Hand-over after visiting a federation of contract sprayers. Their fields are small, terraced or wet, and tractors sink. They want a battery-powered spraying drone with four rotors that carries its own liquid tank. We plan 10,000 a year.

What they need:
- Payload 50 kg, that is 50 litres of spray.
- No more than 55 kg empty, with batteries in, so that two people can carry it.
- Total lift at least 1.6 times the full weight, for gusts and quick stops.
- At least 6 minutes of hover at full weight.
- It lands in a spot 3.2 m square with the rotors turning, and stands no higher than 700 mm.
- For the pickup it shrinks by hand, without tools, to 1.3 by 1.3 m, propeller blades not counted.
- At least 20 litres a minute in all, with the droplet size set by the pilot in flight.
- Filling from either side of the machine, with their 75 mm nozzle.
- Wearing parts that touch the liquid are changed in the field with hand tools. The liquid gear comes off the flight section for washing, also with hand tools.
- It follows the height of the crop, sees obstacles ahead, keeps its line to a few centimetres, sends the pilot a picture and shows lights.

They own chargers and a stock of packs, which we must use: 48 V, 20 Ah, 6.7 kg, 170 x 139 mm and 300 mm tall, with a blade plug, two keying grooves and a sprung catch. Packs are swapped at the field's edge without tools.

It works in pesticide mist, dust and rain, and is hosed down daily.

The maker is an ordinary farm-machinery firm. It has machining, sheet metal, welding and assembly in house, and suppliers for castings, forgings, extrusions, pressings, all common plastics and rubber processes, electronics and coatings. Nobody there lays up carbon fibre.

## Design

### What 50 kg of liquid asks of the rotors

I size for 50 kg empty plus 50 kg of spray. Hover then takes 100 x 9.81 / 4 = 245 N a rotor, and the lift target 392 N. The blades are laid out for 450 N, or 4 x 450 / 981 = 1.83 times the weight.

I estimate 14 N m at 1,620 rpm in hover, so 14 x 170 rad/s = 2.4 kW at each shaft. With losses that is about 58 A an arm and 240 A in all. Two packs at 80% discharge last 2 x 20 x 0.8 / 240 h = 8 minutes.

### Fitting four discs into 3.2 m

Propellers of 1,397 mm stand on motors about 1.50 m apart across and 1.47 m along. The discs sweep 2.89 x 2.86 m and pass each other by about 70 mm. The arms leave the frame's corners at 35 degrees, with 640 mm from corner to rotor.

| Choice | Taken | Alternative, and why it loses |
|---|---|---|
| Rotor size | 1,397 mm | 1,000 mm: hover power goes with 1/diameter, so about 335 A and 5.7 minutes |
| Packs | two | one: under 5 minutes, even with 6.7 kg saved |
| Place of the fold | 259 mm out on the arm | at the corner: two 640 mm arms would meet in the 740 mm between corners |
| Fold lock | V-clamp with a toggle | a coupling nut round the tube: the fold's eyes beside the tube are in its way |
| Arm | 7075 tube | carbon tube: lighter, but nobody here lays it up |
| Droplets | spinning discs | pressure nozzles: droplet size changes with flow |
| Pump | rollers on a hose | gear or diaphragm pump: seals or valves sit in the pesticide |

### An arm that folds and doesn't rattle

The outer arms swing 125 degrees toward the middle and lie along the machine's sides, with 218 mm between neighbouring motor axes. The folded machine measures about 1.13 x 1.17 m.

At full thrust the fold sees 450 N x 0.381 m = 171 N m. Two forged halves butt face to face. An 8 mm spindle stands beside the tube, and a V-grooved shoe draws 10 degree wedges together on the other side. The faces press about 49 mm above the wedges, so the joint pulls open with 171 / 0.049 = 3.5 kN. A lever, crank and eye bolt push the shoe home and stop 4 degrees past centre. Two nuts on the eye bolt set the preload, about 3.6 kN, and take up wear. That is only 3% above the pull, so the preload must rise; how far the bolt, the pins and the user's hand bear it has to be worked out.

The tubes are 40 mm with a 2.5 mm wall. At the corner's mouth, 589 mm from the rotor, 265 N m on 2,600 mm3 is 102 MPa nominal, about a fifth of 7075-T6's yield. Fatigue at the clamped mouth and at the sleeves' screw holes has still to be worked out.

### A flat frame and a separate liquid module

Four box beams of 40 x 60 x 2 mm plug onto cast corners. Each corner is two halves that clamp an inner arm. M5 screws pull them together by ears 12 mm thick. Ears of 9 mm would begin to yield above 3.5 N m; strength in bending goes with thickness squared, so these bear 3.5 x (12/9)² = 6.2 N m, at about 10 g a corner. That is too near an M5 screw's usual 6 N m to rely on, so the ears must be worked out for the weakest casting and thickened if need be. The arms' looms run inside the side beams and the tubes.

Legs, tank and pumps form one module under the frame. Four pointed pins locate it, and four plates with thumb screws hold it. At full lift the acceleration felt is 18 m/s2, so about 57 kg of module pulls 57 x 18 / 4 = 257 N on a plate on average.

### Torque at each axis

- **Rotor:** 14 N m in hover and 29 N m at 450 N of thrust, from a direct-drive motor of 20 N m rated and 30 N m peak. The peak margin is thin, so the hot motor's peak has to be measured; the lift target of 392 N needs only about 25 N m. The propeller teeters 4 degrees each way on its hub, which keeps most of the flapping moment out of the shaft and its two 6002 bearings.
- **Spray disc:** torque is mass flow x speed x radius squared. At 11 litres a minute and 8,600 rpm, 0.183 x 900 x 0.033² = 0.18 N m, which is the motor's rating. The same torque gives 16,000 rpm at 5.9 litres.
- **Pump:** 19 ml a turn at 600 rpm gives 11 litres a minute. It needs about 1.4 N m x 63 rad/s = 88 W from a 115 W gear motor.

### Keeping spray out and heat moving

Each speed controller sits on its outer arm, potted under a finned casting in the downwash. The disc's motor stands on an aluminium collar that the liquid runs through, because a plastic one would hold its heat. The pump electronics have a gasketed case with sealed sockets.

Both packs feed two copper bars of 16 x 3 mm, which in hover carry up to 240 / 48 = 5 A/mm2 between their studs. Each arm takes a pair of AWG8 wires and a CAN lead, with slack coiled through the fold. The spray hoses run outside the rear arms.

### Pieces for 10,000 aircraft a year

| Pieces | Material | Process | What it asks of the shape |
|---|---|---|---|
| Frame beams | aluminium 6061-T6 | extruded, sawn, drilled | one section throughout |
| Hinge halves, clamp, propeller hub | aluminium 6061-T6 | forged, machined | 2 to 3 degrees of draft, stock on working faces |
| Arms | aluminium 7075-T6 | drawn tube, sawn | ends bonded and screwed, or clamped; no welds |
| Corners, motor brackets and bases, controller housings, collars, lever | aluminium A380 | die-cast, drilled | thin, even walls |
| Legs | aluminium 6061-T6 | tube bent | 68 mm bend radius |
| Battery cradle, pump shelf | aluminium 5052-H32 | blanked, folded | 2 mm sheet, straight bends |
| Spindles; motor shafts | stainless 420 | headed; turned; both hardened and ground | round shapes |
| Blades | PBT-GF30 | moulded | blind flutes in the thick root |
| Tank | HDPE | rotationally moulded | 2.7 mm wall, rounded corners |
| Tank necks | HDPE | injection moulded, welded in | true threads |
| Deck, battery frame, stalks, pump housings | PA6-GF30 | injection moulded | draft and ribs |
| Hood, end guards | PC-ABS | injection moulded | open on one side |

Bought: stators and magnet rings, spray and pump motors, bearings, radars, camera, antennas, sockets, level probe, hoses and fasteners.

### Building it and opening it again

The corners, already holding their inner arms and fixed hinge halves, and the beams go together first, then the tray with its busbars, then the outer arms, each with its latch, controller and motor. Battery bay, deck, sensors and hood follow. The module is built separately and offered up from below. Propellers and packs come last.

Packs slide in from above onto their sockets, and ribs stop a reversed one. Four screws free a pump's cover and hose.

### Check against the brief

- **Payload, 50 kg and 50 litres:** met; the tank holds 55 litres to the brim.
- **Empty mass, 55 kg:** met on paper. The design figure is 46 kg, and my estimate with metal arms is nearer 49 kg. To be weighed.
- **Lift, 1.6 times:** 1.83 calculated; to be tested.
- **Hover, 6 minutes:** 8 calculated; to be tested.
- **Landing spot:** met, 2.89 x 2.86 m of 3.2 x 3.2 m.
- **Height, 700 mm:** met, 600 mm level and about 650 mm with a blade teetered up.
- **Folded size:** met, 1.13 x 1.17 m of 1.3 x 1.3 m; whether the levers still shut by hand depends on the higher preload. With blades on and turned outward it is about 1.5 m long.
- **Flow, 20 litres a minute:** 22 calculated; to be tested.
- **Droplet size in flight:** set by disc speed, but the finest spray is only available up to 5.9 litres a minute a disc. At 10 litres the motor's rating allows at most 9,500 rpm, less air drag; the droplets that this gives have to be measured.
- **Filling:** met; two necks, and 87 mm clear at the strainer's mouth for the 75 mm nozzle.
- **Field service:** partly met. Worn parts change with hand tools, and the module comes off once four thumb screws, one plug and two hoses in screw clips are undone. Ear clips there would have to be replaced after every wash. The sprayers and their hoses stay on the rear arms and are washed there. A plug in each sprayer's lead and open hose clips on the arms must let them come off too, at the price of two more seals.
- **Customer's packs, swapped without tools:** laid out for swapping by hand, and the battery frame gives a 170 x 139 mm pack 1 mm of play. The brief doesn't place the plug, grooves and catch, so these must be checked on a real pack.
- **Crop height, obstacles, line and picture:** units fitted; to be tested. **Lights:** fitted.
- **Mist, dust, rain and hosing:** to be tested.

Trade-offs I accept, save where something must change:
- The moulded blades need spin and fatigue tests before any flight.
- No catch holds a folded arm, so it is strapped, and the lever can be shut on a folded arm, so that is checked by eye. An unlocked arm is held by its spindle alone and can fold or break in flight, so switches at each fold must keep the motors from starting until its faces butt and its lever is shut, but never stop them in the air.
- There is no drain valve, and about 0.3 litres stay in the sump. Opening it wets the hands with pesticide, so it needs a drain valve with a hose. The sump's flat floor is only about 14 mm wide, too narrow for a valve's seat, so its shape has to be worked out anew.
- The arm's power wires have no fuse, since an open branch drops the aircraft. The packs' fuses are given, so these wires must outlast them in a short without starting a fire; whether they do has to be worked out and tested.
- Only paint protects the collar from the spray, so it is rinsed with the tank. How long the paint lasts in their sprays is open: it needs a soak test, and a tougher coating if it fails.

Next steps, since the model below has none of these changes yet:
1. Settle the folds, the corners' ears, the tubes' fatigue and the arms' power wires before the first flight.
2. Add the drain and make the sprayers removable, which may follow during the flight tests. Release waits for both.

design.py (build123d, millimetres) builds the pieces and their assembly, and ends with product, the parts list, where each made piece names the folder of its shop programs. Part 1 of 5:

FILE: design.py
"""Crop-spraying quadcopter, 50 kg payload: a flight platform with four folding arms on a module with legs, tank and pumps."""

import functools
import math
from collections import namedtuple

from build123d import *


DRAFT, DIE_DRAFT, FORGE_DRAFT = 1, 2, 3
PITCH = {3: 0.5, 4: 0.7, 5: 0.8, 6: 1, 8: 1.25, 12: 1}
CLEAR = {3: 3.4, 4: 4.5, 5: 5.5, 6: 6.6, 8: 8.4}
X, Y, Z = Vector(1, 0, 0), Vector(0, 1, 0), Vector(0, 0, 1)
sin, cos, tan = (lambda a, f=f: f(math.radians(a)) for f in (math.sin, math.cos, math.tan))
Bore = namedtuple("Bore", "at along d depth tap ream sink", defaults=(0, False, 0))  # tap: depth of thread, and d its size; sink: depth of a countersink
RIVET_NUTS, RIVET_NUT_HEAD = {4: (6, 10, 5.5), 5: (7, 11.5, 6.5)}, 0.5  # small countersunk head: body, length as set, length of thread


def polar(r, angle, centre=(0, 0)):
    return centre[0] + r * cos(angle), centre[1] + r * sin(angle)


def bearing(a, b):
    return math.degrees(math.atan2(b[1] - a[1], b[0] - a[0]))


def corners(x, y, centre=(0, 0)):
    return [(centre[0] + i * x, centre[1] + k * y) for i, k in ((1, 1), (-1, 1), (-1, -1), (1, -1))]


def both(half):
    """A symmetric outline from its right half."""
    return [*half, *((-u, v) for u, v in reversed(half) if u)]


# Arms. Along an arm, x runs outward from the frame's corner.
ARM_Z, ROOT_X, ROOT_Y, SWEEP = 417, 225, 370, 35
FOLD_AT, MOTOR_AT, MOTOR_TILT, FOLD = 259, 640, 3, 125
TUBE_D, TUBE_WALL, GLUE = 40, 2.5, 0.3
TUBE_BORE = TUBE_D - 2 * TUBE_WALL
TUBE_START, TUBE_END, SOCKET_FLOOR = -22, 50, 5  # from the corner, from the motor, from the fold
WIRE_SLOT = (-159, -135, 22)  # from, to and width, under the speed controller
ROOT_PEG = (-6, 8)  # place and diameter of the cast pegs that clock and keep the inner tube
LOOM_TIES, LOOM_COIL = (76, -178), 162  # from the corner and from the motor, and the pitch of the slack between them

# Fold: x from the butting faces; the spindle stands on the +y side, the clamp on the other.
SLEEVE_D, FLANGE_D, FLANGE_FLAT, LEDGE = 49, 66, 25, (9, 26)
INNER_FLANGE, OUTER_FLANGE, INNER_SLEEVE, OUTER_SLEEVE = 12, 6, 72, 62
SPINDLE_Y, SPINDLE_D, SPINDLE_GRIP, KNUCKLE_D, KNUCKLE_GAP = 35, 8, 50, 18, 27
SPINDLE_HEAD, SPINDLE_SOCKET = (13, 5.5), (4.05, 3.3)  # diameter and height; across flats and depth: the head of ISO 7379, for a 4 mm key
BUSH_D, BUSH_L, BUSH_FLANGE = 10, 10, 1  # flanged plain bush 8 x 10 x 10
SLEEVE_SCREWS, SLEEVE_SEAT, PEG_PILOT, SPINDLE_WASHER = (-34, 22), 23.5, 2.7, (6.4, 12, 1.6)
PIN_PRESS, FORGE_STOCK = 0.03, 1

LATCH_X = (OUTER_FLANGE - INNER_FLANGE) / 2
LEVER_PIN, CLAMP_PIN, TRUNNION_AT, CRANK, PAST_CENTRE, LEVER_SWING = (10, 36), (-41.5, 2), (-47, 17.5), 13, 4, 62
CRANK_PIN = polar(CRANK, bearing(LEVER_PIN, TRUNNION_AT) + PAST_CENTRE, LEVER_PIN)
PIN_D, PIN_GROOVE, PIN_CLIP, PIN_FLOAT, LUG_T, LUG_GAP = 5, 4, (9, 0.7), 0.2, 6, 6.8  # clips DIN 6799
LUG_ROOT, LUG_BLEND = (4.5, 24.5), 5  # the inside corner of the lever's lug, and its radius
LEVER_LUG, CLAMP_LUG = ((LEVER_PIN[0] + 1, LEVER_PIN[1]), 13, (LUG_ROOT[0], 21), (24.5, 21)), (CLAMP_PIN, 14, (-18, -5), (-15, 18))  # eye, its diameter, and the corners of its foot
TRUNNION_D, TRUNNION_FLATS, LINK_EYE, LINK_L = 10, 8, 12, 60  # eye bolt DIN 444
WEDGE_ARC, WEDGE_ANGLE, WEDGE_GAUGE, WEDGE_LEAD, WEDGE_PRELOAD = (205, 271), 10, 28, (3, 30), 0.02  # the flanges have their thickness at the gauge; lead-in: length, angle
WEDGE_MID, WEDGE_HALF = sum(WEDGE_ARC) / 2, (INNER_FLANGE + OUTER_FLANGE) / 2
CLAMP_W, CLAMP_RADII, GROOVE_D, GROOVE_CUT, EAR_GAP, EAR_FLOOR, LUG_FLOOR = 31, (25.3, 41.5), 70, 13, 18, 9.5, -6
CLAMP_HEAD = [(-30, -17), (-27.5, -30.5), (-47.5, -10), (-56.5, 21.5), (-42.5, 27), (-35, 5)]
LEVER_W, LEVER_CHANNEL = 17, 11
LEVER_BACK = [(17, 42.5), (6, 43), (-12, 40.5), (-30, 35.5), (-50, 27.5), (-64, 18.5), (-76, 5)]
LEVER_EDGE = [(-71.5, -0.5), (-66.5, 1.5), (-64.5, -6), (-57.5, -6), (-56, 18), (-36, 23), (-22, 26), (6, 26), (18, 34)]
LEVER_NOSE, LEVER_FORK = (14.5, 9), 3  # where the nose meets the ledge and its diameter; the fork's floor
LEVER_HOLLOW = [(LEVER_FORK, 39.7), (-11.5, 37.6), (-29, 32.7), (-48.7, 24.9), (-62.3, 16.3), (-71.7, 5.7)]

# Motor end: x from the motor's axis, z from the arm's.
BRACKET_X, BRACKET_WALL, SPLIT, MOTOR_SEAT, SEAT_PLATE = (-60, 50), 3, 0.25, 44, 5
CROSS_BOLTS, CROSS_SEAT, FIN_BOLTS = (-45, 0), 24, ((-12, -31), (16, -31))
BRACKET_WINDOWS = ((-47, 30), (-8, 30))
FOOT_ANGLES = (57, 123, 237, 303)
MOTOR_FEET = [polar(35, a) for a in FOOT_ANGLES]  # four M6 on a 70 circle
GUARD_X, GUARD_W, GUARD_Z, GUARD_WALL, GUARD_SCREW = (32, 73), 74, (-42, 47), 2, 42
GUARD_DRAFT, LEAD_HOLE, LEAD_WAY = 1.5, 2, 13
GUARD_SEAT = GUARD_W / 2 - GUARD_WALL - 0.4
LENS, LENS_Z, LAMP_AT, LAMP_POSTS = (52, 56), 4, 60, ((0, -30), (0, 38))
LAMP_BOARD = (26, 78)
ESC_X, ESC_W, ESC_RIM, ESC_TOP, ESC_FINS, ESC_WALL = (-186, -66), 82, 9, 47, 55, 1.8
ESC_MID = sum(ESC_X) / 2
ESC_SCREWS, ESC_SCREW_Z, ESC_PEG = (-156, -102), 15, -165
ESC_BOARD, ESC_BOARD_Z, PCB = (110, 74), 41, 1.6
ESC_POSTS, POWER_PADS, POWER_HOLE = [*corners(51, 33), (22, 9.4)], ((-22.5, 5), (-22.5, -5)), 4.2  # on the board, which hangs face down
BRIDGE_X, BRIDGE_PITCH, PHASE_PADS, TERMINAL = (9, 35), 24, ((22, -25), (22, -7.5), (22, 25)), (9.5, 8, 6.5)  # threaded bush: diameter, height, spigot
GAP_PAD, GAP_PAD_FITTED, PHASE_PORT, PHASE_Z, RESIN_Z = (14, 68, 1.5), 1.2, 12, 27.5, 35.5
CAN_D, CAN_X, CAN_Y, CHOKE_AT, PLUG_X, ATOMISER_X, LOW_PARTS = 10, (-6, -19.7, -33.4), (-30.6, -19.4, 19.4, 30.6), (-44.5, 17.5), -13.5, -4.5, 2.5  # the board's tall parts, and the height of the rest
TERMINAL_Z, PHASE_PLACES = ESC_BOARD_Z - PCB - TERMINAL[1], [(ESC_MID + x, -y) for x, y in PHASE_PADS]

# Motor, along its own axis from the arm's. Inside
BELL_D, BELL_Z, YOKE_BORE, MAGNET_BORE, POLES = 142, (54, 96), 138, 131, 42
STATOR_D, STATOR_BORE, STATOR_Z, SLOTS = 130, 88, (59.5, 86.5), 36
SHAFT_D, SHAFT_END, SHAFT_HEAD, BEARING_D, BEARING_W, BEARINGS = 15, 49, (20, 3), 32, 9, (53, 76)  # 6002
SHAFT_PRESS, MOTOR_GLUE = 0.04, 0.06
CLIP_GROOVE, CLIP_T = 12, 1.3  # DIN 6799
BASE_D, BASE_Z, TOWER_Z, COVER_SCREWS, COVER_T = 124, 50, (53, 86), ((0, 21.5), (0, -21.5)), 1.5
CAP_SEAT, LEAD_IN, WINDING_OVERHANG = 91, 0.4, 3

# Propeller
PROP_D, BLADE_Z, BLADE_PIVOT, BLADE_FOLD = 1397, 121.5, 56, 90
ROOT_D, ROOT_T, WASHER_T, BLADE_SLEEVE_D = 44, 16, 1, 12
ROOT_END, ROOT_TAPER, ROOT_WEB, FLUTE_W, FLUTE_RADII = 27, 10, 3.6, 2, (12, 17.4)  # blind flutes follow the pull round the bore
FORK_W, FORK_T, FORK_GAP, FORK_FLOOR = 34, 26, ROOT_T + 2 * WASHER_T, BLADE_PIVOT - ROOT_D / 2 - 0.3
HUB_SCREWS, HUB_PLATE, HUB_PIN_Z = [polar(22, a) for a in (30, 150, 210, 330)], 5.5, 124
TEETER, BUFFER, BUFFER_X, BUFFER_SEAT, CLAMP_POCKET = 4, (12, 20), 22, 100, 9  # the clamp rocks on its pin against two rubber buffers
# radius, leading edge, chord, pitch, thickness, height of the leading edge; a pair lifts 240 N at 1620 rpm and 14 N m, 450 N at 2130 rpm and 29 N m
BLADE_ROWS = [(65, 13, 28, 0, 12, 0), (88, 17, 37, 0.5, 11.5, 0.2), (122, 23, 54, 9, 9, 4), (170, 30, 82, 16, 7.2, 9), (230, 34, 102, 16, 5.6, 12), (320, 31, 94, 14, 5.6, 15),
              (430, 26, 79, 12, 5.6, 20), (540, 21, 64, 10, 5, 23), (620, 17, 52, 9, 3.8, 26), (665, 14, 42, 8.5, 3, 26), (698, 5, 16, 8, 2, 18)]
BLADE_SKIN, BLADE_FLUTES = (3, 4, 4.5, 4.2, 3.5, 3.5), ((27.5, 11, 165, 23), (27.5, 5.5, 165, 8), (27.5, 0, 165, -7), (27.5, -5.5, 150, -20), (27.5, -11, 130, -29))

# Atomiser, along its stalk from the top of the disc
DISC_AT, STALK_LEAN, DISC_D, DISC_VANES = (30, -249), 11, 66, 24
COLLAR_D, COLLAR_Z, COLLAR_WALL, INLET_Z, INLET_FACE, SKIRT_SCREW = 46, (4, 38), 3, 16, 25, 32
CHIMNEY, COLLAR_FILLET, SKIRT_BOSS = (12, 3.2, 6), 1.5, (7, 12.5, 7.5)  # height of its mouth, least radius inside and outside; the bosses' width, start and depth
STALK_PROFILE = [(25.2, 27), (24.6, 58), (17, 94), (15.6, 120), (15, 165)]
SPINNER, SPINNER_SHAFT, SPINNER_SCREWS = (35, 40), 5, ((12.5, 0), (-12.5, 0))
HEAD_OUTLINE = [(-21, -25), (26, -25), (30, -46), (38, -60), (22, -78), (16, -92), (-18, -99), (-23, -76), (-17, -50)]
HEAD_EYE, HEAD_EAR, HEAD_T, HEAD_SOCKET, HEAD_BOLT = (37, -59), (-25, -103), 13, (128, 168), 140

# Centre frame. Lengths along y
BEAM_W, BEAM_H, BEAM_WALL, BEAM_R = 40, 60, 2, 3
FRAME_LOW, FRAME_TOP = ARM_Z - BEAM_H / 2, ARM_Z + BEAM_H / 2
CROSS_Y, CROSS_END, SIDE_X, SIDE_END = 355, 145, 170, 325
SPIGOT_L, SPIGOT_SCREWS, SPIGOT_GAUGE = (68, 54), ((12, 60), (9, 45)), 10  # in the crossbeam and in the side beam; two rows of screws
ROOT_WALL, ROOT_CEILING, ROOT_EAR = 3, 24.5, 12
ROOT_BOLTS = ((0, 31.5), (0, -31.5), (40, 29), (40, -29))  # along and across the arm
ROOT_BACKING = ((32, 19.5), (5, 7))  # a pad and a saddle behind each rear ear: length along the arm, and start across it
POST_D, POST_TOP, POST_FOOT, POST_SCREWS = 24, 506, 48, ((0, 19.5), (0, -19.5))
POST_Y, STUB_Y, STUB, COAX_Y = -200, -163, (12, 50), -180  # clear of the rotors' discs; a link antenna hangs behind each corner
FILL_LAMP_X, LEAD_PORT_X, LEAD_PORT = 104, 58, 20

# Centre bay, inside
TRAY_Y, TRAY_FLOOR, TRAY_WALL, BAY_SCREWS = (-333, -24), 372, 2, (-255, -126, -45)
BEAM_WINDOW = (-200, -100, 36)  # between centres, and height
BUSBAR, BUS_X, BUS_Y, BUS_Z, BUS_PITCH = (16, 182, 3), 22, -130, 388, 24
BUS_ENDS, BUS_SADDLE, FEED_ROW = ((0, -84), (0, 84)), (2.4, 9, 2.5), -3  # saddles carry each wire so high over the other pole's bar
CLIP_X, CLIP_REACH, ARM_LOOM, BATTERY_LOOM, NOSE_LOOM = 80, 6.5, 11.3, 15.5, 7.5  # the looms' diameters
ARM_TERMINALS, BATTERY_TERMINALS, NOSE_CLIP = (-2, -1, 1, 0), (2, 3), (28, -305)  # counted along the busbars
DECK_T, DECK_PORT, DECK_SPRUE, COAX_WAY, COAX_TUNNEL = 2.5, (-64, -282), (0, -122), (60, -150), 4
DECK_TOP = FRAME_TOP + DECK_T
CASE_WALL, BOARD_LIFT = 2, 4
HUB_BOARD, HUB_H, HUB_Y = (104, 64), 19, -286
COMPUTER_BOARD, COMPUTER_H, COMPUTER_Y = (120, 76), 17, -215
BAY_W, BAY_INSET = 14, 10  # connector bays along both long edges
HUB_CAN_X, HUB_LINK_X, COMPUTER_PLUG_X = (33, -33, -23, 23, 13, -13), (5, -28), (-36, -16, 2, 32, 14)  # sockets along the bays
PAYLOAD_H, PAYLOAD_SOCKET_Z, SOCKET_MOUTH, SOCKET_BACK, PAYLOAD_SOCKETS = 31, 19, 12, 7, ((-1, 13, 12), (-1, -13, 8), (1, -13, 8), (1, 13, 8))  # end, place and thread: platform, both pumps, level probe
PAYLOAD_GASKET = (3, 2)  # free and squeezed

# Nose and hood
NOSE_Y, NOSE_SECTION, NOSE_WALL, NOSE_SCREWS = (-375, -470), [(68, 370), (86, 390), (86, DECK_TOP)], 2.5, corners(60, 17, (0, ARM_Z))
RADAR_W, RADAR_SECTION = 176, [(-470, 386), (-520, 386), (-546, 400), (-549, 417), (-546, 440), (-520, 465), (-470, 465)]
RADAR_SCREWS = (402, 436)
TERRAIN_RADAR, CAMERA, SENSOR_Y = (-31, 76, 42), (38, 46, 38), -425  # x, width, height
LOOP_D, LOOP_R, LOOP_X, LOOP_EYE, LOOP_GRIP, LOOP_FOOT = 12, 24, 104, 17, 34, 6
LOOP_SCREWS = [(CROSS_END - SPIGOT_SCREWS[0][1] - LOOP_X, s * SPIGOT_GAUGE) for s in (1, -1)]  # from the middle of an eye; they go into the corner's spigot
LOOP_PATH = [(LOOP_X, LOOP_GRIP / 2 - CROSS_Y, FRAME_LOW - LOOP_EYE / 2), (LOOP_X, -470, FRAME_LOW - LOOP_EYE / 2), (64, -505, 314)]
HOOD_WALL, HOOD_EARS = 2, corners(98, 100, (0, -170))
# height, half width, front, rear, half width at the front
HOOD_ROWS = [(DECK_TOP, 91, -469, -30, 60), (477, 89, -452, -34, 54), (493, 71, -412, -42, 50), (506, 55, -362, -54, 42), (511, 44, -325, -70, 34)]

# Batteries: 13S, 20 Ah. Their places along y
BATTERY, BATTERY_Y, BATTERY_TOP = (170, 139, 300), (54, 199), 500
BATTERY_LOW = BATTERY_TOP - BATTERY[2]
CATCH, PACK_FLOAT, PACK_PAD, PACK_PAD_X = 3, 1.5, (12, 90, 6), 50  # foam pads lift a pack off its seat and socket, against its catch
CRADLE_T, CRADLE_R, CRADLE_HALF, CRADLE_Y, SEAT_T, SEAT_SCREW = 2, 2, 88, (-14, 267), 2.5, 80
CRADLE_MID, CRADLE_FLOOR = sum(CRADLE_Y) / 2, BATTERY_LOW - PACK_FLOAT - SEAT_T
CRADLE_SCREWS = tuple(CRADLE_MID + y for y in (-117, -39, 39, 117))
SOCKET_X, SOCKET, SOCKET_TOP, SOCKET_SCREWS, SOCKET_BLADES = 101, (22, 64, 46), 469, corners(6, 39), range(-24, 25, 8)
HANDLE_X, HANDLE_W, HANDLE_TOP, HANDLE_Y, HANDLE_FEET, FRAME_PAD = 130, 32, 526, 20, 146, 3  # the grips lie over the centre of gravity, with and without packs
HANDLE_INSERT, HANDLE_BOSS = (6, 8), (12, 11.5)  # set from below, so that the pull draws it in
COLLAR_TOP, KEY, KEY_Y = 474, (7, 3), (-40, 40)  # two ribs run in a pack's grooves, and stop a reversed one at the collar

# Payload module. Lengths along y
LEG_D, LEG_WALL, LEG_Y, FOOT_X, LEG_SPLAY, LEG_START = 30, 1.5, 290, 250, 8, 90
LEG_R = 68  # the tightest that the tube bears
BAR_Z, BAR_D, BAR_END, BAR_BOLTS, BAR_FOOT, BAR_NOTCH = 345, 34, 144, (133, 107), 58, 14
TEE_X, TEE_W, TEE_PORT, TEE_CHANNEL, TEE_PLAY = (96, 189.5), 40, 372, 5, 0.6  # the inner end is sawn at 45 degrees
TEE_LEAD, LOCATOR, LOCATOR_HOLE = (5, 9), (12, 21), 13.5  # the slope that leads a latch in; a pointed pin finds a hole in the side beam
SHOULDER = (8, 3)  # the thumb screw's shoulder seats on the pedestal and bears the latch without bending it
LATCH_T, LATCH_SCREWS = 2.5, ((234, 0), (262, 16), (262, -16))  # along the side beam, and from its axis
RAIL_D, RAIL_Z, RAIL_PLUG, LEG_SPACER = 25, 129, 16, (6.4, 10, 28)  # the spacer passes a leg's inner wall and bears on its outer one
RAIL_X = FOOT_X - (RAIL_Z - LEG_D / 2) * tan(LEG_SPLAY)
RAIL_END = LEG_Y + math.sqrt((LEG_D / 2 - LEG_WALL) ** 2 - (LEG_SPACER[1] / 2) ** 2) - LEG_SPACER[2]

# Tank: 50 litres, 55 to the brim
TANK_WALL, TANK_R, TANK_EDGE, TANK_BLEND = 2.7, 7, 6.5, 5
TANK_FRONT = [(105, 104), (350, 189), (350, 281), (297, 327)]
TANK_SIDE = [(205, 104), (268, 185), (268, 258), (241, 327)]
TANK_CORNER, TANK_TOP, TROUGH = 26, 299, 168
RECESS_LEAN, RECESS = 27, [(70, -140), (200, -186)]
KEEL_FRONT, SUMP_FRONT, KEEL_Y = [(34, 66), (108, 82), (110, 130)], [(9, 36), (23, 44), (32, 59), (41, 90)], (-205, 120)
BATTERY_WELL = (100, -26, 172)  # half width, front, floor
NECK_AT, NECK_LEAN, NECK_SKEW, NECK_D = (318, 361), 16, 18, 104
NECK_THREAD, NECK_PITCH, NECK_CHAMFER, NECK_SPIGOT, NECK_WALL = 15, 3, 0.7, 6, 4.7  # threaded rings are spin-welded into the mouths
CAP_D, CAP_H, CAP_GRIP = 127, 19, 13
OUTLET_Z, OUTLET_D, OUTLET_END = 72, 44, 145
CAP_WALL, CAP_THREAD_END, NECK_LEDGE, VENT_HOLES = 2.5, 1.2, 2, [polar(5.6, a) for a in range(0, 360, 60)]
FILLER_GASKET, SUMP_GASKET, OUTLET_PLATE = (5, 3.5), (2.5, 2), 3
TANK_INSERTS, LEVEL_SENSOR, LEVEL_PORT = corners(132, 241), (0, -75), 20
SADDLE, SADDLE_SCREWS = (64, 430), ((-24, 140), (-24, -140))

# Pumps
PUMP_X, PUMP_Y, PUMP_Z, SHELF_Z, SHELF_T, SHELF_HALF = 58, 400, 268, 326, 2, 100
SHELF_BOLTS, SHELF_BOLT_Z, PAYLOAD_HUB_Y = (-85, 0, 85), 309, 352
PUMP_TUBE, TRACK_R, PUMP_WALL, PUMP_H, PORT = (12, 18), 42, 2.5, 35.4, 56  # 19 ml a turn: 11 litres a minute at 600 rpm
PUMP_TUBE_R, PUMP_TUBE_Z, PUMP_TUBE_END = TRACK_R - PUMP_TUBE[1] / 2, 20, 50
ROLLER_D, ROLLER_L, ROLLER_R, ROLLER_PIN, SPIDER_T, SPIDER_Z = 22, 22.6, 26, 6, 3, (5.5, 31.5)
NEEDLES, ROLLER_BORE, ROLLER_EDGE = (10, 9), 9.92, 0.5  # HK 0609, two a roller
ROLLERS = [polar(ROLLER_R, a) for a in (90, 210, 330)]
GEARMOTOR, PUMP_SHAFT, PUMP_MOTOR_SCREWS = (42, 92), 8, [polar(17.5, a) for a in (45, 135, 225, 315)]
PUMP_COVER_SCREWS = [polar(47.5, 50), polar(47.5, 130), (-47.5, -44), (47.5, -44)]
PUMP_SEAT = (15.95, 5)  # for a 688 bearing
PUMP_JOURNAL = PUMP_SHAFT - 0.03  # e7, a sliding fit in that bearing
HOSE_D, BARB_D, BARB_BORE, BARB_L, BARB_X = 13, 10, 7.5, 20, 8.5


# ---------------------------------------------------------------- sketches and features

def level(z):
    """Sketch in x and y, growing along +z."""
    return Plane.XY.offset(z)


def across(x):
    """Sketch in y and z, growing along +x."""
    return Plane.YZ.offset(x)


def upright(y):
    """Sketch in x and z, growing along -y."""
    return Plane.XZ.offset(-y)


def rect(w, h, r=0, at=(0, 0), angle=0):
    with BuildSketch(mode=Mode.PRIVATE) as s, Locations(at):
        RectangleRounded(w, h, r, rotation=angle) if r else Rectangle(w, h, rotation=angle)
    return s.sketch


def span(u0, u1, v0, v1, r=0):
    return rect(abs(u1 - u0), abs(v1 - v0), r, ((u0 + u1) / 2, (v0 + v1) / 2))


def disc(d, *places):
    with BuildSketch(mode=Mode.PRIVATE) as s, Locations(*(places or [(0, 0)])):
        Circle(d / 2)
    return s.sketch


def slot(a, b, w):
    with BuildSketch(mode=Mode.PRIVATE) as s:
        SlotCenterPoint(((a[0] + b[0]) / 2, (a[1] + b[1]) / 2), b, w)
    return s.sketch


def outline(points, r=0):
    points = list(points)
    if sum(a[0] * b[1] - a[1] * b[0] for a, b in zip(points, points[1:] + points[:1])) < 0:
        points.reverse()
    with BuildSketch(mode=Mode.PRIVATE) as s:
        Polygon(*points, align=None)
        if r:
            fillet(s.vertices(), r)
    return s.sketch


def sector(r0, r1, a0, a1, r=0):
    with BuildSketch(mode=Mode.PRIVATE) as s:
        with BuildLine():
            ThreePointArc(polar(r1, a0), polar(r1, (a0 + a1) / 2), polar(r1, a1))
            Line(polar(r1, a1), polar(r0, a1))
            ThreePointArc(polar(r0, a1), polar(r0, (a0 + a1) / 2), polar(r0, a0))
            Line(polar(r0, a0), polar(r1, a0))
        make_face()
        if r:
            fillet(s.vertices(), r)
    return s.sketch


def pad(plane, sketches, amount, draft=0, mode=Mode.ADD):
    """Extrudes sketches from a plane, backward if the amount is negative; with draft they narrow as they go."""
    faces = [f for s in (sketches if isinstance(sketches, list) else [sketches]) for f in s.faces()]
    faces = [f if f.normal_at().Z > 0 else -f for f in faces]
    solids = [Solid.extrude(f, Z * abs(amount)) for f in faces]
    if draft:
        solids = [s.draft(s.faces().filter_by(Plane.XY, reverse=True), Plane.XY, draft) for s in solids]
    return add([plane * (s if amount > 0 else s.mirror(Plane.XY)) for s in solids], mode=mode)


def pocket(plane, sketches, amount, draft=0):
    return pad(plane, sketches, amount, draft, Mode.SUBTRACT)


def turned(profile, plane=Plane.XY, mode=Mode.ADD, arc=360):
    """Revolves points (radius, height) about the plane's normal."""
    return add(plane * Solid.revolve(Plane.XZ * outline(profile).face(), arc, Axis.Z), mode=mode)


def ring(bore, d, z0, z1, plane=Plane.XY, mode=Mode.ADD):
    return turned([(bore / 2, z0), (d / 2, z0), (d / 2, z1), (bore / 2, z1)], plane, mode)


def drill(bores):
    """Drilled holes with their points; threads stand at the major diameter."""
    tools = []
    for b in bores:
        r = (b.d - PITCH[b.d]) / 2 if b.tap else b.d / 2
        mouth = [(b.d / 2, -1), (b.d / 2, b.tap), (r, b.tap)] if b.tap else [(r + b.sink + 1, -1), (r, b.sink)] if b.sink else [(r, -1)]
        tools.append(turned([(0, -1), *mouth, (r, b.depth), (0, b.depth + 0.6 * r)], Plane(b.at, z_dir=b.along), Mode.PRIVATE))
    add(tools, mode=Mode.SUBTRACT)


def nut_hole(at, along, d):
    """For a rivet nut that lies flush in a thin wall."""
    return Bore(at, along, RIVET_NUTS[d][0], 4, sink=RIVET_NUT_HEAD)


def machined(blank, bores):
    with BuildPart() as p:
        add(blank)
        drill(bores)
    return p.part


def mirrored(piece, about=Plane.XZ):
    with BuildPart() as p:
        add(piece)
        mirror(about=about, mode=Mode.REPLACE)
    return p.part


def sleeve(bore, d, length, start=0):
    with BuildPart() as p:
        ring(bore, d, start, start + length)
    return p.part


# ---------------------------------------------------------------- arms and folds

def tie_holes(x, angle):
    return [Bore((x, *polar(TUBE_D / 2, a)), (0, *polar(-1, a)), 4, 4) for a in (angle - 18, angle + 18)]


INNER_TUBE_BORES = [*(Bore((FOLD_AT + SLEEVE_SCREWS[0], 0, s * TUBE_D / 2), Z * -s, 3.2, 4) for s in (1, -1)),
                    *(Bore((ROOT_PEG[0], 0, s * TUBE_D / 2), Z * -s, ROOT_PEG[1], 4) for s in (1, -1)), *tie_holes(LOOM_TIES[0], 0)]  # the tie's holes lie beside the neutral axis
OUTER_TUBE_BORES = [*(Bore((FOLD_AT - MOTOR_AT + SLEEVE_SCREWS[1], 0, s * TUBE_D / 2), Z * -s, 3.2, 4) for s in (1, -1)), *tie_holes(LOOM_TIES[1], 90),
                    *(Bore((x, TUBE_D / 2, 0), -Y, CLEAR[5], TUBE_D + 1) for x in CROSS_BOLTS), nut_hole((ESC_PEG, 0, -TUBE_D / 2), Z, 4),
                    Bore((LEAD_HOLE, 0, -TUBE_D / 2), Z, LEAD_WAY, 5), Bore((*PHASE_PLACES[1], TUBE_D / 2), -Z, 10, TUBE_D)]  # the last lets the key reach the middle phase screw


def make_inner_arm():
    with BuildPart() as p:
        ring(TUBE_BORE, TUBE_D, TUBE_START, FOLD_AT - SOCKET_FLOOR, across(0))
        drill(INNER_TUBE_BORES)
    return p.part


def make_outer_arm():
    with BuildPart() as p:
        ring(TUBE_BORE, TUBE_D, FOLD_AT - MOTOR_AT + SOCKET_FLOOR, TUBE_END, across(0))
        pocket(level(10), slot((WIRE_SLOT[0], 0), (WIRE_SLOT[1], 0), WIRE_SLOT[2]), 12)
        drill(OUTER_TUBE_BORES)
    return p.part


def knuckle(z0, z1, web):
    """A forged eye round the spindle, with its web on one side of the butting face; both ends carry draft as stock."""
    r, more = KNUCKLE_D / 2, FORGE_STOCK
    with BuildPart(mode=Mode.PRIVATE) as p:
        for way in (1, -1):
            pad(across(0), span(19, SPINDLE_Y + r + 2, z0 - more, z1 + more), way * r, FORGE_DRAFT)
        pad(level(z0 - 2), disc(KNUCKLE_D, (0, SPINDLE_Y)) + span(0, web * r, 15, SPINDLE_Y), z1 - z0 + 4, mode=Mode.INTERSECT)
    return p.part


def wedge_plane(way, x):
    """A flank of the clamp's seat, seen from outside; its x runs down the slope."""
    out = Vector(0, *polar(1, WEDGE_MID))
    return Plane(X * (way * x) + out * WEDGE_GAUGE, x_dir=out * cos(WEDGE_ANGLE) - X * (way * sin(WEDGE_ANGLE)), z_dir=X * (way * cos(WEDGE_ANGLE)) + out * sin(WEDGE_ANGLE))


def flange(way, thick, top, lugs=()):
    """As forged: a collar that is full on the spindle's side, and the wedge with its lead-in where the lift pulls the joint open."""
    r, (length, angle), back = FLANGE_D / 2, WEDGE_LEAD, thick + 1.5 * FORGE_STOCK
    collar = (disc(FLANGE_D) & span(LEDGE[0], FLANGE_FLAT, -FLANGE_FLAT, top)) + disc(SLEEVE_D + 0.6)
    face = collar + sector(20, r, *WEDGE_ARC, 2)
    pad(across(0), face, way * back, DIE_DRAFT)
    rim = thick - (r - length - WEDGE_GAUGE) * tan(WEDGE_ANGLE) - length * tan(angle)
    turned([(r + 1, way * (rim - tan(angle))), (r + 1, way * (back + 1)), (r - (back + 1 - rim) / tan(angle), way * (back + 1))], across(0), Mode.SUBTRACT)
    if lugs:
        pad(across(0), lugs, way * LUG_T, FORGE_DRAFT)
    pad(across(0), face + lugs if lugs else face, -way * FORGE_STOCK, FORGE_DRAFT)


def latch_lug(eye, d, *foot):
    """An eye on two tangents that spread to a wide foot, as the link's thrust runs across it."""
    tangents = [polar(d / 2, bearing(eye, at) + s * math.degrees(math.acos(d / 2 / math.dist(eye, at))), eye) for at, s in zip(foot, (-1, 1))]
    return disc(d, eye) + outline([tangents[0], *foot, tangents[1]])


@functools.cache
def inner_hinge_forging():
    y, z = LUG_ROOT
    blend = span(y - LUG_BLEND, y + 1, z - 2, z + LUG_BLEND) - disc(2 * LUG_BLEND, (y - LUG_BLEND, z + LUG_BLEND))
    with BuildPart() as p:
        flange(-1, INNER_FLANGE, LEDGE[1], [latch_lug(*LEVER_LUG) + blend, latch_lug(*CLAMP_LUG)])
        turned([(0, -INNER_SLEEVE), (22, -INNER_SLEEVE), (23, 1 - INNER_SLEEVE), (SLEEVE_D / 2 - 0.3, -INNER_FLANGE), (0, -INNER_FLANGE)], across(0))
        add([knuckle(KNUCKLE_GAP / 2, SPINDLE_GRIP / 2, -1), knuckle(-SPINDLE_GRIP / 2, -KNUCKLE_GAP / 2, -1)])
    return p.part


WEDGE_PASS = (33, 16, 35)  # radius, width and half angle of the milled flank
WEDGE_CENTRE = (-WEDGE_GAUGE / cos(WEDGE_ANGLE), 0)


def socket_and_screws(way, length, screw, thick):
    """The butting face, the wedge's flank, the tube's seat with a lead-in, the cable way with its edge broken, and two pilots for the screws that peg the bonded tube."""
    r, (middle, width, half) = TUBE_D / 2 + GLUE / 2, WEDGE_PASS
    pocket(across(0), span(-50, FLANGE_FLAT + 0.5, -45, 45), -2 * way)
    pocket(wedge_plane(way, thick), Pos(*WEDGE_CENTRE) * (sector(middle - width / 2, middle + width / 2, -half, half) + disc(width, polar(middle, half), polar(middle, -half))), 6)
    turned([(0, -way), (TUBE_BORE / 2 + 2, -way), (TUBE_BORE / 2, way), (TUBE_BORE / 2, way * SOCKET_FLOOR), (r, way * SOCKET_FLOOR),
            (r, way * (length - 0.5)), (r + 0.5, way * length), (0, way * length)], across(0), Mode.SUBTRACT)
    for s in (1, -1):
        pocket(level(s * SLEEVE_SEAT), disc(7, (screw, 0)), s * 3)
    drill([Bore((screw, 0, s * SLEEVE_SEAT), Z * -s, PEG_PILOT, 5) for s in (1, -1)])


@functools.cache
def make_inner_hinge():
    with BuildPart() as p:
        add(inner_hinge_forging())
        socket_and_screws(-1, INNER_SLEEVE, SLEEVE_SCREWS[0], INNER_FLANGE)
        pocket(upright(FLANGE_FLAT), rect(40, KNUCKLE_GAP + 0.1), -25)
        for s in (1, -1):
            pocket(level(s * SPINDLE_GRIP / 2), disc(20, (0, SPINDLE_Y)), s * 10)
        drill([Bore((0, SPINDLE_Y, SPINDLE_GRIP / 2), -Z, SPINDLE_D, SPINDLE_GRIP), *(Bore((0, *at), -X, PIN_D, LUG_T + 1) for at in (LEVER_PIN, CLAMP_PIN))])
    return p.part


def make_inner_hinge_mirrored():
    return mirrored(make_inner_hinge())


@functools.cache
def outer_hinge_forging():
    with BuildPart() as p:
        flange(1, OUTER_FLANGE, FLANGE_FLAT)
        turned([(0, OUTER_FLANGE), (SLEEVE_D / 2 - 0.1, OUTER_FLANGE), (23.9, 30), (22.6, 36), (22, OUTER_SLEEVE), (0, OUTER_SLEEVE)], across(0))
        add(knuckle(BUSH_FLANGE - KNUCKLE_GAP / 2, KNUCKLE_GAP / 2 - BUSH_FLANGE, 1))
        pad(across(0), span(SPINDLE_Y, SPINDLE_Y + KNUCKLE_D / 2 * tan(FOLD / 2) + 0.4, -7, 7), KNUCKLE_D / 2, FORGE_DRAFT)  # heel of the folded stop
    return p.part


@functools.cache
def make_outer_hinge():
    with BuildPart() as p:
        add(outer_hinge_forging())
        socket_and_screws(1, OUTER_SLEEVE, SLEEVE_SCREWS[1], OUTER_FLANGE)
        for s in (1, -1):
            pocket(upright(FLANGE_FLAT), span(-20, 20, s * (KNUCKLE_GAP / 2 - BUSH_FLANGE), s * 20), -25)
        drill([Bore((0, SPINDLE_Y, KNUCKLE_GAP / 2), -Z, BUSH_D, KNUCKLE_GAP)])
    return p.part


def make_outer_hinge_mirrored():
    return mirrored(make_outer_hinge())


SPINDLE_SHANK = [(3.98, 0), (3.98, 0.3 - SPINDLE_GRIP), (3.8, -SPINDLE_GRIP), (2.68, -SPINDLE_GRIP),
                 (2.68, -0.9 - SPINDLE_GRIP), (3, -0.9 - SPINDLE_GRIP), (3, -9.3 - SPINDLE_GRIP), (2.3, -10 - SPINDLE_GRIP), (0, -10 - SPINDLE_GRIP)]


def spindle_head():
    """Its profile, with a countersink that leads the key into the socket."""
    r, top, mouth = SPINDLE_HEAD[0] / 2, SPINDLE_HEAD[1], SPINDLE_SOCKET[0] / 2
    return [(0, top - 0.5), (mouth - 0.1, top - 0.5), (mouth + 0.4, top), (r - 0.5, top), (r, top - 0.5), (r, 0)]


def make_spindle():
    """Shouldered pin with an M6 end, for the folds and the propeller hubs. The washer seats on the shoulder, so the nut doesn't draw the fork onto its bushes.
    A key in the head's socket holds the pin while the locknut is turned."""
    flats, depth = SPINDLE_SOCKET
    with BuildPart() as p:
        turned(spindle_head() + SPINDLE_SHANK)
        pocket(level(SPINDLE_HEAD[1]), outline(polar(flats / math.sqrt(3), a) for a in range(0, 360, 60)), -depth)
    return p.part


@functools.cache
def arm_clamp_forging():
    with BuildPart() as p:
        side = sector(*CLAMP_RADII, *WEDGE_ARC, 2) + outline(CLAMP_HEAD, 3)
        for way in (1, -1):
            pad(across(0), side, way * (CLAMP_W / 2 + FORGE_STOCK), DIE_DRAFT)
    return p.part


def make_arm_clamp():
    """A shoe on the lower lug; its V-groove draws the two wedges together."""
    with BuildPart() as p:
        add(arm_clamp_forging())
        pad(across(-CLAMP_W / 2), rect(140, 140), CLAMP_W, mode=Mode.INTERSECT)
        for way in (1, -1):
            pocket(wedge_plane(way, WEDGE_HALF - WEDGE_PRELOAD), disc(GROOVE_D, WEDGE_CENTRE), -GROOVE_CUT)
        pocket(level(LUG_FLOOR), rect(LUG_GAP, 140), 40)
        pocket(level(EAR_FLOOR), rect(EAR_GAP, 140), 40)
        pocket(across(-CLAMP_W), [disc(PIN_D, CLAMP_PIN), disc(TRUNNION_D, TRUNNION_AT)], 2 * CLAMP_W)
    return p.part


def lever_core():
    """A fork for the lug and the link's eye, and a channel over the nuts."""
    tail = LEVER_HOLLOW[-1][0]
    with BuildPart(mode=Mode.PRIVATE) as p:
        plan = outline(both([(LUG_GAP / 2, 30), (LUG_GAP / 2, -11), (LEVER_CHANNEL / 2, -20), (LEVER_CHANNEL / 2, tail)]))
        pad(level(45), plan, -80, -0.6)
        pad(across(-20), outline([*LEVER_HOLLOW, (tail - 2, LEVER_HOLLOW[-1][1]), (tail - 2, -35), (32, -35), (32, 45), (LEVER_FORK + 0.2, 45)]), 40, mode=Mode.INTERSECT)
    return p.part


LEVER_BORES = [Bore((LEVER_W / 2, *at), -X, PIN_D, LEVER_W + 2, ream=True) for at in (LEVER_PIN, CRANK_PIN)]


@functools.cache
def latch_lever_casting():
    """Shut, it lies on the trunnion with its crank past centre; open, its nose stands on the hinge's ledge."""
    y, d = LEVER_NOSE
    standing = (y, LEDGE[1] + d / 2)
    nose = polar(math.dist(LEVER_PIN, standing), bearing(LEVER_PIN, standing) + LEVER_SWING, LEVER_PIN)
    with BuildPart() as p:
        side = outline(LEVER_BACK + LEVER_EDGE, 2.5) + disc(d + 0.6, nose) - slot(TRUNNION_AT, polar(10, -70, TRUNNION_AT), TRUNNION_D - LEVER_CHANNEL * tan(DIE_DRAFT))
        for way in (1, -1):
            pad(across(0), side, way * LEVER_W / 2, DIE_DRAFT)
        add(lever_core(), mode=Mode.SUBTRACT)
    return p.part


def make_latch_lever():
    return machined(latch_lever_casting(), LEVER_BORES)


TRUNNION_PROFILE = [(TRUNNION_D / 2 - 0.55, 0), (TRUNNION_D / 2 - 0.05, 0.5), (TRUNNION_D / 2 - 0.05, CLAMP_W - 0.5), (TRUNNION_D / 2 - 0.55, CLAMP_W)]


def make_latch_trunnion():
    """The link passes through it, and a nut on each flat sets the clamp's pressure."""
    with BuildPart() as p:
        turned([(0, 0), *TRUNNION_PROFILE, (0, CLAMP_W)])
        for s in (1, -1):
            pocket(across(s * TRUNNION_FLATS / 2), rect(TRUNNION_D, 10, 0, (0, CLAMP_W / 2)), 2 * s)
        drill([Bore((TRUNNION_FLATS / 2, 0, CLAMP_W / 2), -X, PIN_D + 0.3, TRUNNION_D)])
    return p.part


def make_latch_link():
    with BuildPart() as p:
        ring(PIN_D, LINK_EYE, -LUG_T / 2, LUG_T / 2)
        ring(0, 5, PIN_D / 2 + 1, LINK_L, across(0))
    return p.part


def clevis_pin(grip):
    r, neck, end = PIN_D / 2 - 0.02, PIN_GROOVE / 2, -grip - PIN_FLOAT - PIN_CLIP[1]
    with BuildPart() as p:
        turned([(0, 1.5), (3.6, 1.5), (4, 1), (4, 0), (r, 0), (r, -grip - 0.15), (neck, -grip - 0.15), (neck, end), (r, end), (r, end - 1.2), (neck, end - 2), (0, end - 2)])
    return p.part


# ---------------------------------------------------------------- motor bracket, end guard, speed controller

MOTOR_PLANE = Plane.XY.rotated((0, -MOTOR_TILT, 0))


def side_screw(x, half_width, z, lean, side):
    """Where a screw enters a drafted side wall, and its way in; lean is the wall's slope toward x and z."""
    return Vector(x, side * half_width, z), Vector(-tan(lean[0]), -side, -tan(lean[1])).normalized()


GUARD_SCREWS = [side_screw(GUARD_SCREW, GUARD_W / 2 - (GUARD_SCREW - GUARD_X[0]) * tan(GUARD_DRAFT), 0, (GUARD_DRAFT, 0), s) for s in (1, -1)]
HOUSING_SCREWS = [side_screw(x, ESC_W / 2 - (ESC_SCREW_Z - ESC_RIM) * tan(DIE_DRAFT), ESC_SCREW_Z, (0, DIE_DRAFT), s) for s in (1, -1) for x in ESC_SCREWS]


def bracket_bores(side):
    at, along = GUARD_SCREWS[side < 0]
    return [*(Bore((x, side * CROSS_SEAT, 0), Y * -side, CLEAR[5], 6) for x in CROSS_BOLTS),
            *(Bore((x, side * (SPLIT + BRACKET_WALL), z), Y * -side, CLEAR[4], 4) for x, z in FIN_BOLTS),
            *(Bore(MOTOR_PLANE.from_local_coords((x, y, MOTOR_SEAT)), -MOTOR_PLANE.z_dir, CLEAR[6], SEAT_PLATE + 1) for x, y in MOTOR_FEET if y * side > 0),
            Bore(at + along * GUARD_WALL, along, 4, 11, 8)]


def lead_notch(more=0):
    with BuildPart(mode=Mode.PRIVATE) as p:
        half = LEAD_WAY / 2 + more
        pad(upright(0), span(LEAD_HOLE - half, LEAD_HOLE + half, -45, 3 - TUBE_D / 2), -half, DIE_DRAFT)
    return p.part

@functools.cache
def bracket_casting():
    """The half on the +y side, with draft and stock on both faces of the motor seat."""
    face = upright(SPLIT)
    seat = Plane(origin=(0, SPLIT, 0), x_dir=MOTOR_PLANE.x_dir, z_dir=-Y)
    x0, x1 = BRACKET_X
    with BuildPart() as p:
        pad(face, span(x0, x1, -30, 30), -30, DIE_DRAFT)
        ring(0, TUBE_D + 2 * BRACKET_WALL, x0 - 1, x1 + 1, across(0), Mode.INTERSECT)
        pad(face, outline([(x0, -29), (-26, -29), (-20, -38), (24, -38), (30, -29), (x1, -29), (x1, 43), (28, 43), (-33, 40), (x0, 42)], 2), -BRACKET_WALL, DIE_DRAFT)
        pad(seat, span(-29, 29, MOTOR_SEAT - SEAT_PLATE - 1.1, MOTOR_SEAT + 1.1), -37, DRAFT)
        with BuildPart():  # gussets
            pad(seat, [rect(3.6, 34, 0, (x, 25)) for x in (-27, 27)], -36, DRAFT)
            pad(across(-40), outline([(0, 0), (18, 12), (33, 39), (33, 45), (0, 45)]), 80, mode=Mode.INTERSECT)
        pad(face, disc(9, *FIN_BOLTS), SPLIT - 0.02)  # lands on which the fins meet
        pad(upright(15), disc(13, *((x, 0) for x in CROSS_BOLTS)), 15 - CROSS_SEAT, DIE_DRAFT)
        pad(upright(15), disc(10, (GUARD_SCREW, 0)), 15 - GUARD_SEAT, DIE_DRAFT)
        ring(0, TUBE_D, x0 - 1, x1 + 1, across(0), Mode.SUBTRACT)
        pocket(upright(SPLIT + BRACKET_WALL), disc(13, *BRACKET_WINDOWS), 4, DIE_DRAFT)
        add(lead_notch(), mode=Mode.SUBTRACT)  # way for the atomiser's lead
    return p.part


def bracket_half(side):
    with BuildPart() as p:
        add(bracket_casting() if side > 0 else mirrored(bracket_casting()))
        pocket(MOTOR_PLANE.offset(MOTOR_SEAT), rect(70, 80), 3)
        pocket(MOTOR_PLANE.offset(MOTOR_SEAT - SEAT_PLATE), disc(11, *MOTOR_FEET), -3)
        drill(bracket_bores(side))
    return p.part


def make_motor_bracket_left():
    return bracket_half(1)


def make_motor_bracket_right():
    return bracket_half(-1)


def guard_body(wall):
    with BuildPart(mode=Mode.PRIVATE) as p:
        pad(across(GUARD_X[0]), span(wall - GUARD_W / 2, GUARD_W / 2 - wall, GUARD_Z[0] + wall, GUARD_Z[1] - wall, 10 - wall), GUARD_X[1] - GUARD_X[0] - wall, GUARD_DRAFT)
        fillet(p.faces().sort_by(Axis.X)[-1].edges(), 5 - wall)
    return p.part


GUARD_BORES = [Bore(at, along, CLEAR[4], GUARD_WALL + 1) for at, along in GUARD_SCREWS]


@functools.cache
def end_guard_moulding():
    inside = GUARD_X[1] - GUARD_WALL
    with BuildPart() as p:
        add(guard_body(0))
        add(guard_body(GUARD_WALL), mode=Mode.SUBTRACT)
        pocket(across(inside - 1), rect(*LENS, 8, (0, LENS_Z)), 4)
        pad(across(inside + 0.5), disc(6, *LAMP_POSTS), LAMP_AT - inside - 0.5, DRAFT)
        pocket(across(LAMP_AT), disc(2.3, *LAMP_POSTS), 10)
    return p.part


def make_end_guard():
    return machined(end_guard_moulding(), GUARD_BORES)


def make_lamp_lens():
    w, h = LENS
    with BuildPart() as p:
        pad(level(-1.5), rect(w + 4, h + 4, 10), 1.5, DRAFT)
        pad(level(0), rect(w - 0.2, h - 0.2, 7.9), 3.5, 3)
        chamfer(p.faces().sort_by(Axis.Z)[-1].edges(), 1)
        pocket(level(-1.5), rect(w - 4, h - 4, 6), 3.2, 3)
    return p.part


def bare_board(size, holes, d=3.2):
    with BuildPart() as p:
        pad(level(0), rect(*size, 3), PCB)
        pocket(level(0), disc(d, *holes), PCB)
    return p.part


LAMP_HOLES = [(y, z - LENS_Z) for y, z in LAMP_POSTS]


def make_lamp_board():
    return bare_board(LAMP_BOARD, LAMP_HOLES)


def make_controller_board():
    with BuildPart() as p:
        add(bare_board(ESC_BOARD, ESC_POSTS))
        pocket(level(0), [disc(POWER_HOLE, *POWER_PADS), disc(TERMINAL[2] + 0.1, *PHASE_PADS)], PCB)
    return p.part


def make_thermal_pad():
    with BuildPart() as p:
        pad(level(0), rect(*GAP_PAD[:2], 2), -GAP_PAD[2])
    return p.part


def make_phase_terminal():
    d, height, spigot = TERMINAL
    with BuildPart() as p:
        turned([(0, -PCB), (spigot / 2, -PCB), (spigot / 2, 0), (d / 2, 0), (d / 2, height), (2.5, height), (2.5, -0.8), (0, -0.8)])
    return p.part


def housing_body(wall):
    x0, x1 = ESC_X
    with BuildPart(mode=Mode.PRIVATE) as p:
        pad(level(ESC_RIM), span(x0 + wall, x1 - wall, wall - ESC_W / 2, ESC_W / 2 - wall, 7 - wall), ESC_TOP - ESC_RIM - wall, DIE_DRAFT)
        fillet(p.faces().sort_by(Axis.Z)[-1].edges(), 3 - wall)
    return p.part


HOUSING_POSTS = [(ESC_MID + x, -y) for x, y in ESC_POSTS]
PHASE_PORTS = [Bore((ESC_X[1] - (PHASE_Z - ESC_RIM) * tan(DIE_DRAFT), y, PHASE_Z), Vector(-cos(DIE_DRAFT), 0, -sin(DIE_DRAFT)), PHASE_PORT, ESC_WALL + 0.5) for _, y in PHASE_PLACES]
HOUSING_BORES = [*(Bore(at, along, 3.2, ESC_WALL + 1) for at, along in HOUSING_SCREWS), *(Bore((x, y, ESC_BOARD_Z), Z, 3, 9, 7.2) for x, y in HOUSING_POSTS), *PHASE_PORTS]


def housing_notches(more=0):
    """Both ends sit on the tube."""
    with BuildPart(mode=Mode.PRIVATE) as p:
        ring(0, TUBE_D + 0.1 + 2 * more, ESC_X[0] - 2, ESC_X[1] + 2, across(0))
    return p.part


@functools.cache
def controller_housing_casting():
    x0, x1 = ESC_X
    with BuildPart() as p:
        pad(level(ESC_TOP - 0.5), [span(x0 + 5, x1 - 13, y - 1.1, y + 1.1) for y in (4.7 * k for k in range(-7, 8))], ESC_FINS - ESC_TOP + 0.5, DIE_DRAFT)
        pocket(upright(ESC_W / 2), outline([(x0 + 4, ESC_TOP + 0.5), (x0 + 26, ESC_FINS + 1), (x0, ESC_FINS + 1)]), ESC_W)
        add(housing_body(0))
        add(housing_body(ESC_WALL), mode=Mode.SUBTRACT)
        pad(level(ESC_TOP - 1), disc(6.5, *HOUSING_POSTS), ESC_BOARD_Z - ESC_TOP + 1, DIE_DRAFT)
        pad(level(ESC_TOP - 1), disc(5.4, *HOUSING_POSTS), 7, DIE_DRAFT)
        lands = [rect(GAP_PAD[0] + 1, GAP_PAD[1] + 1, 2.5, (ESC_MID + x, 0)) for x in BRIDGE_X]  # over the power switches
        pad(level(ESC_TOP - 1), lands, ESC_BOARD_Z + GAP_PAD_FITTED + 1 - ESC_TOP, DIE_DRAFT)
        add(housing_notches(), mode=Mode.SUBTRACT)
    return p.part


def make_controller_housing():
    return machined(controller_housing_casting(), HOUSING_BORES)


def make_controller_resin():
    """Poured into the upturned housing until only the cans, the choke, the phase terminals and the sockets stand out."""
    with BuildPart() as p:
        add(housing_body(ESC_WALL))
        pad(level(RESIN_Z), rect(200, 200, 0, (ESC_MID, 0)) - disc(TERMINAL[0], *PHASE_PLACES), ESC_BOARD_Z - PCB - RESIN_Z, mode=Mode.INTERSECT)
        pocket(level(ESC_BOARD_Z - PCB), rect(ESC_BOARD[0] - 1.6, ESC_BOARD[1] - 1.6, 2, (ESC_MID, 0)), -LOW_PARTS)
        pocket(level(ESC_BOARD_Z), [disc(CAN_D + 0.2, *((ESC_MID + x, y) for x in CAN_X for y in CAN_Y)), rect(6.4, 6.4, 0, (ESC_MID + CHOKE_AT[0], -CHOKE_AT[1])),
                                    span(ESC_MID + PLUG_X - 3, ESC_MID + ATOMISER_X + 4.8, -8, 8)], RESIN_Z - ESC_BOARD_Z)
    return p.part


def cradle_body(wall):
    with BuildPart(mode=Mode.PRIVATE) as p:
        pad(level(ESC_RIM), span(ESC_X[0] + wall, ESC_X[1] - wall, wall - ESC_W / 2, ESC_W / 2 - wall, 7 - wall), -35, DIE_DRAFT)
        pad(across(ESC_X[0] - 1), outline(both([(20 - 0.4 * wall, wall - 22), (50 - 1.4 * wall, 8), (50 - 1.4 * wall, 30)]), 9 - wall), 125, mode=Mode.INTERSECT)
    return p.part


def cradle_trough(more=0):
    with BuildPart(mode=Mode.PRIVATE) as p:
        pad(across(ESC_X[0] - 2), disc(TUBE_D + 0.1 + 2 * more) + outline(both([(20 + more, -1), (20.7 + more, 30)])), ESC_X[1] - ESC_X[0] + 4)
    return p.part


def cradle_flutes(more=0):
    """Core out the ribs under the lugs"""
    with BuildPart(mode=Mode.PRIVATE) as p:
        pad(level(-20), [span(x - 2.8 - more, x + 2.8 + more, s * (ESC_W / 2 - 5.5 - more), s * (ESC_W / 2 + 4)) for x in ESC_SCREWS for s in (1, -1)], ESC_RIM + 18.5 + more, DRAFT)
    return p.solids()


CRADLE_BORES = [Bore(at + along * ESC_WALL, along, 2.3, 9) for at, along in HOUSING_SCREWS]


@functools.cache
def controller_cradle_moulding():
    with BuildPart() as p:
        add(cradle_body(0))
        add(cradle_body(2), mode=Mode.SUBTRACT)
        lugs = [span(x - 4, x + 4, s * (ESC_W / 2 - 7.7), s * (ESC_W / 2 - ESC_WALL - 0.03)) for x in ESC_SCREWS for s in (1, -1)]
        pad(level(ESC_RIM), lugs, 10, DIE_DRAFT)
        with BuildPart() as ribs:
            pad(level(-22), [span(x - 4.8, x + 4.8, s * (ESC_W / 2 - 8.2), s * (ESC_W / 2 + 2)) for x in ESC_SCREWS for s in (1, -1)], ESC_RIM + 22, 0.6)
            add(cradle_body(1), mode=Mode.INTERSECT)
        pad(level(-21), disc(10, (ESC_PEG, 0)), -4, DIE_DRAFT)
        add([cradle_trough(), *cradle_flutes()], mode=Mode.SUBTRACT)
        pocket(level(-26), [disc(CLEAR[4], (ESC_PEG, 0)), disc(3, *corners(45, 13, (ESC_MID, 0)))], 8)  # the peg, and drains
    return p.part


def make_controller_cradle():
    return machined(controller_cradle_moulding(), CRADLE_BORES)


# ---------------------------------------------------------------- lift motor

BASE_BORES = [*(Bore((x, y, MOTOR_SEAT), Z, 6, 13, 11) for x, y in MOTOR_FEET), *(Bore((x, y, TOWER_Z[0]), Z, 3, 8, 6) for x, y in COVER_SCREWS)]
BEARING_SEAT, TOWER_BORE, TOWER_WAIST = BEARING_D - 0.02, BEARING_D - 3, 69  # N7
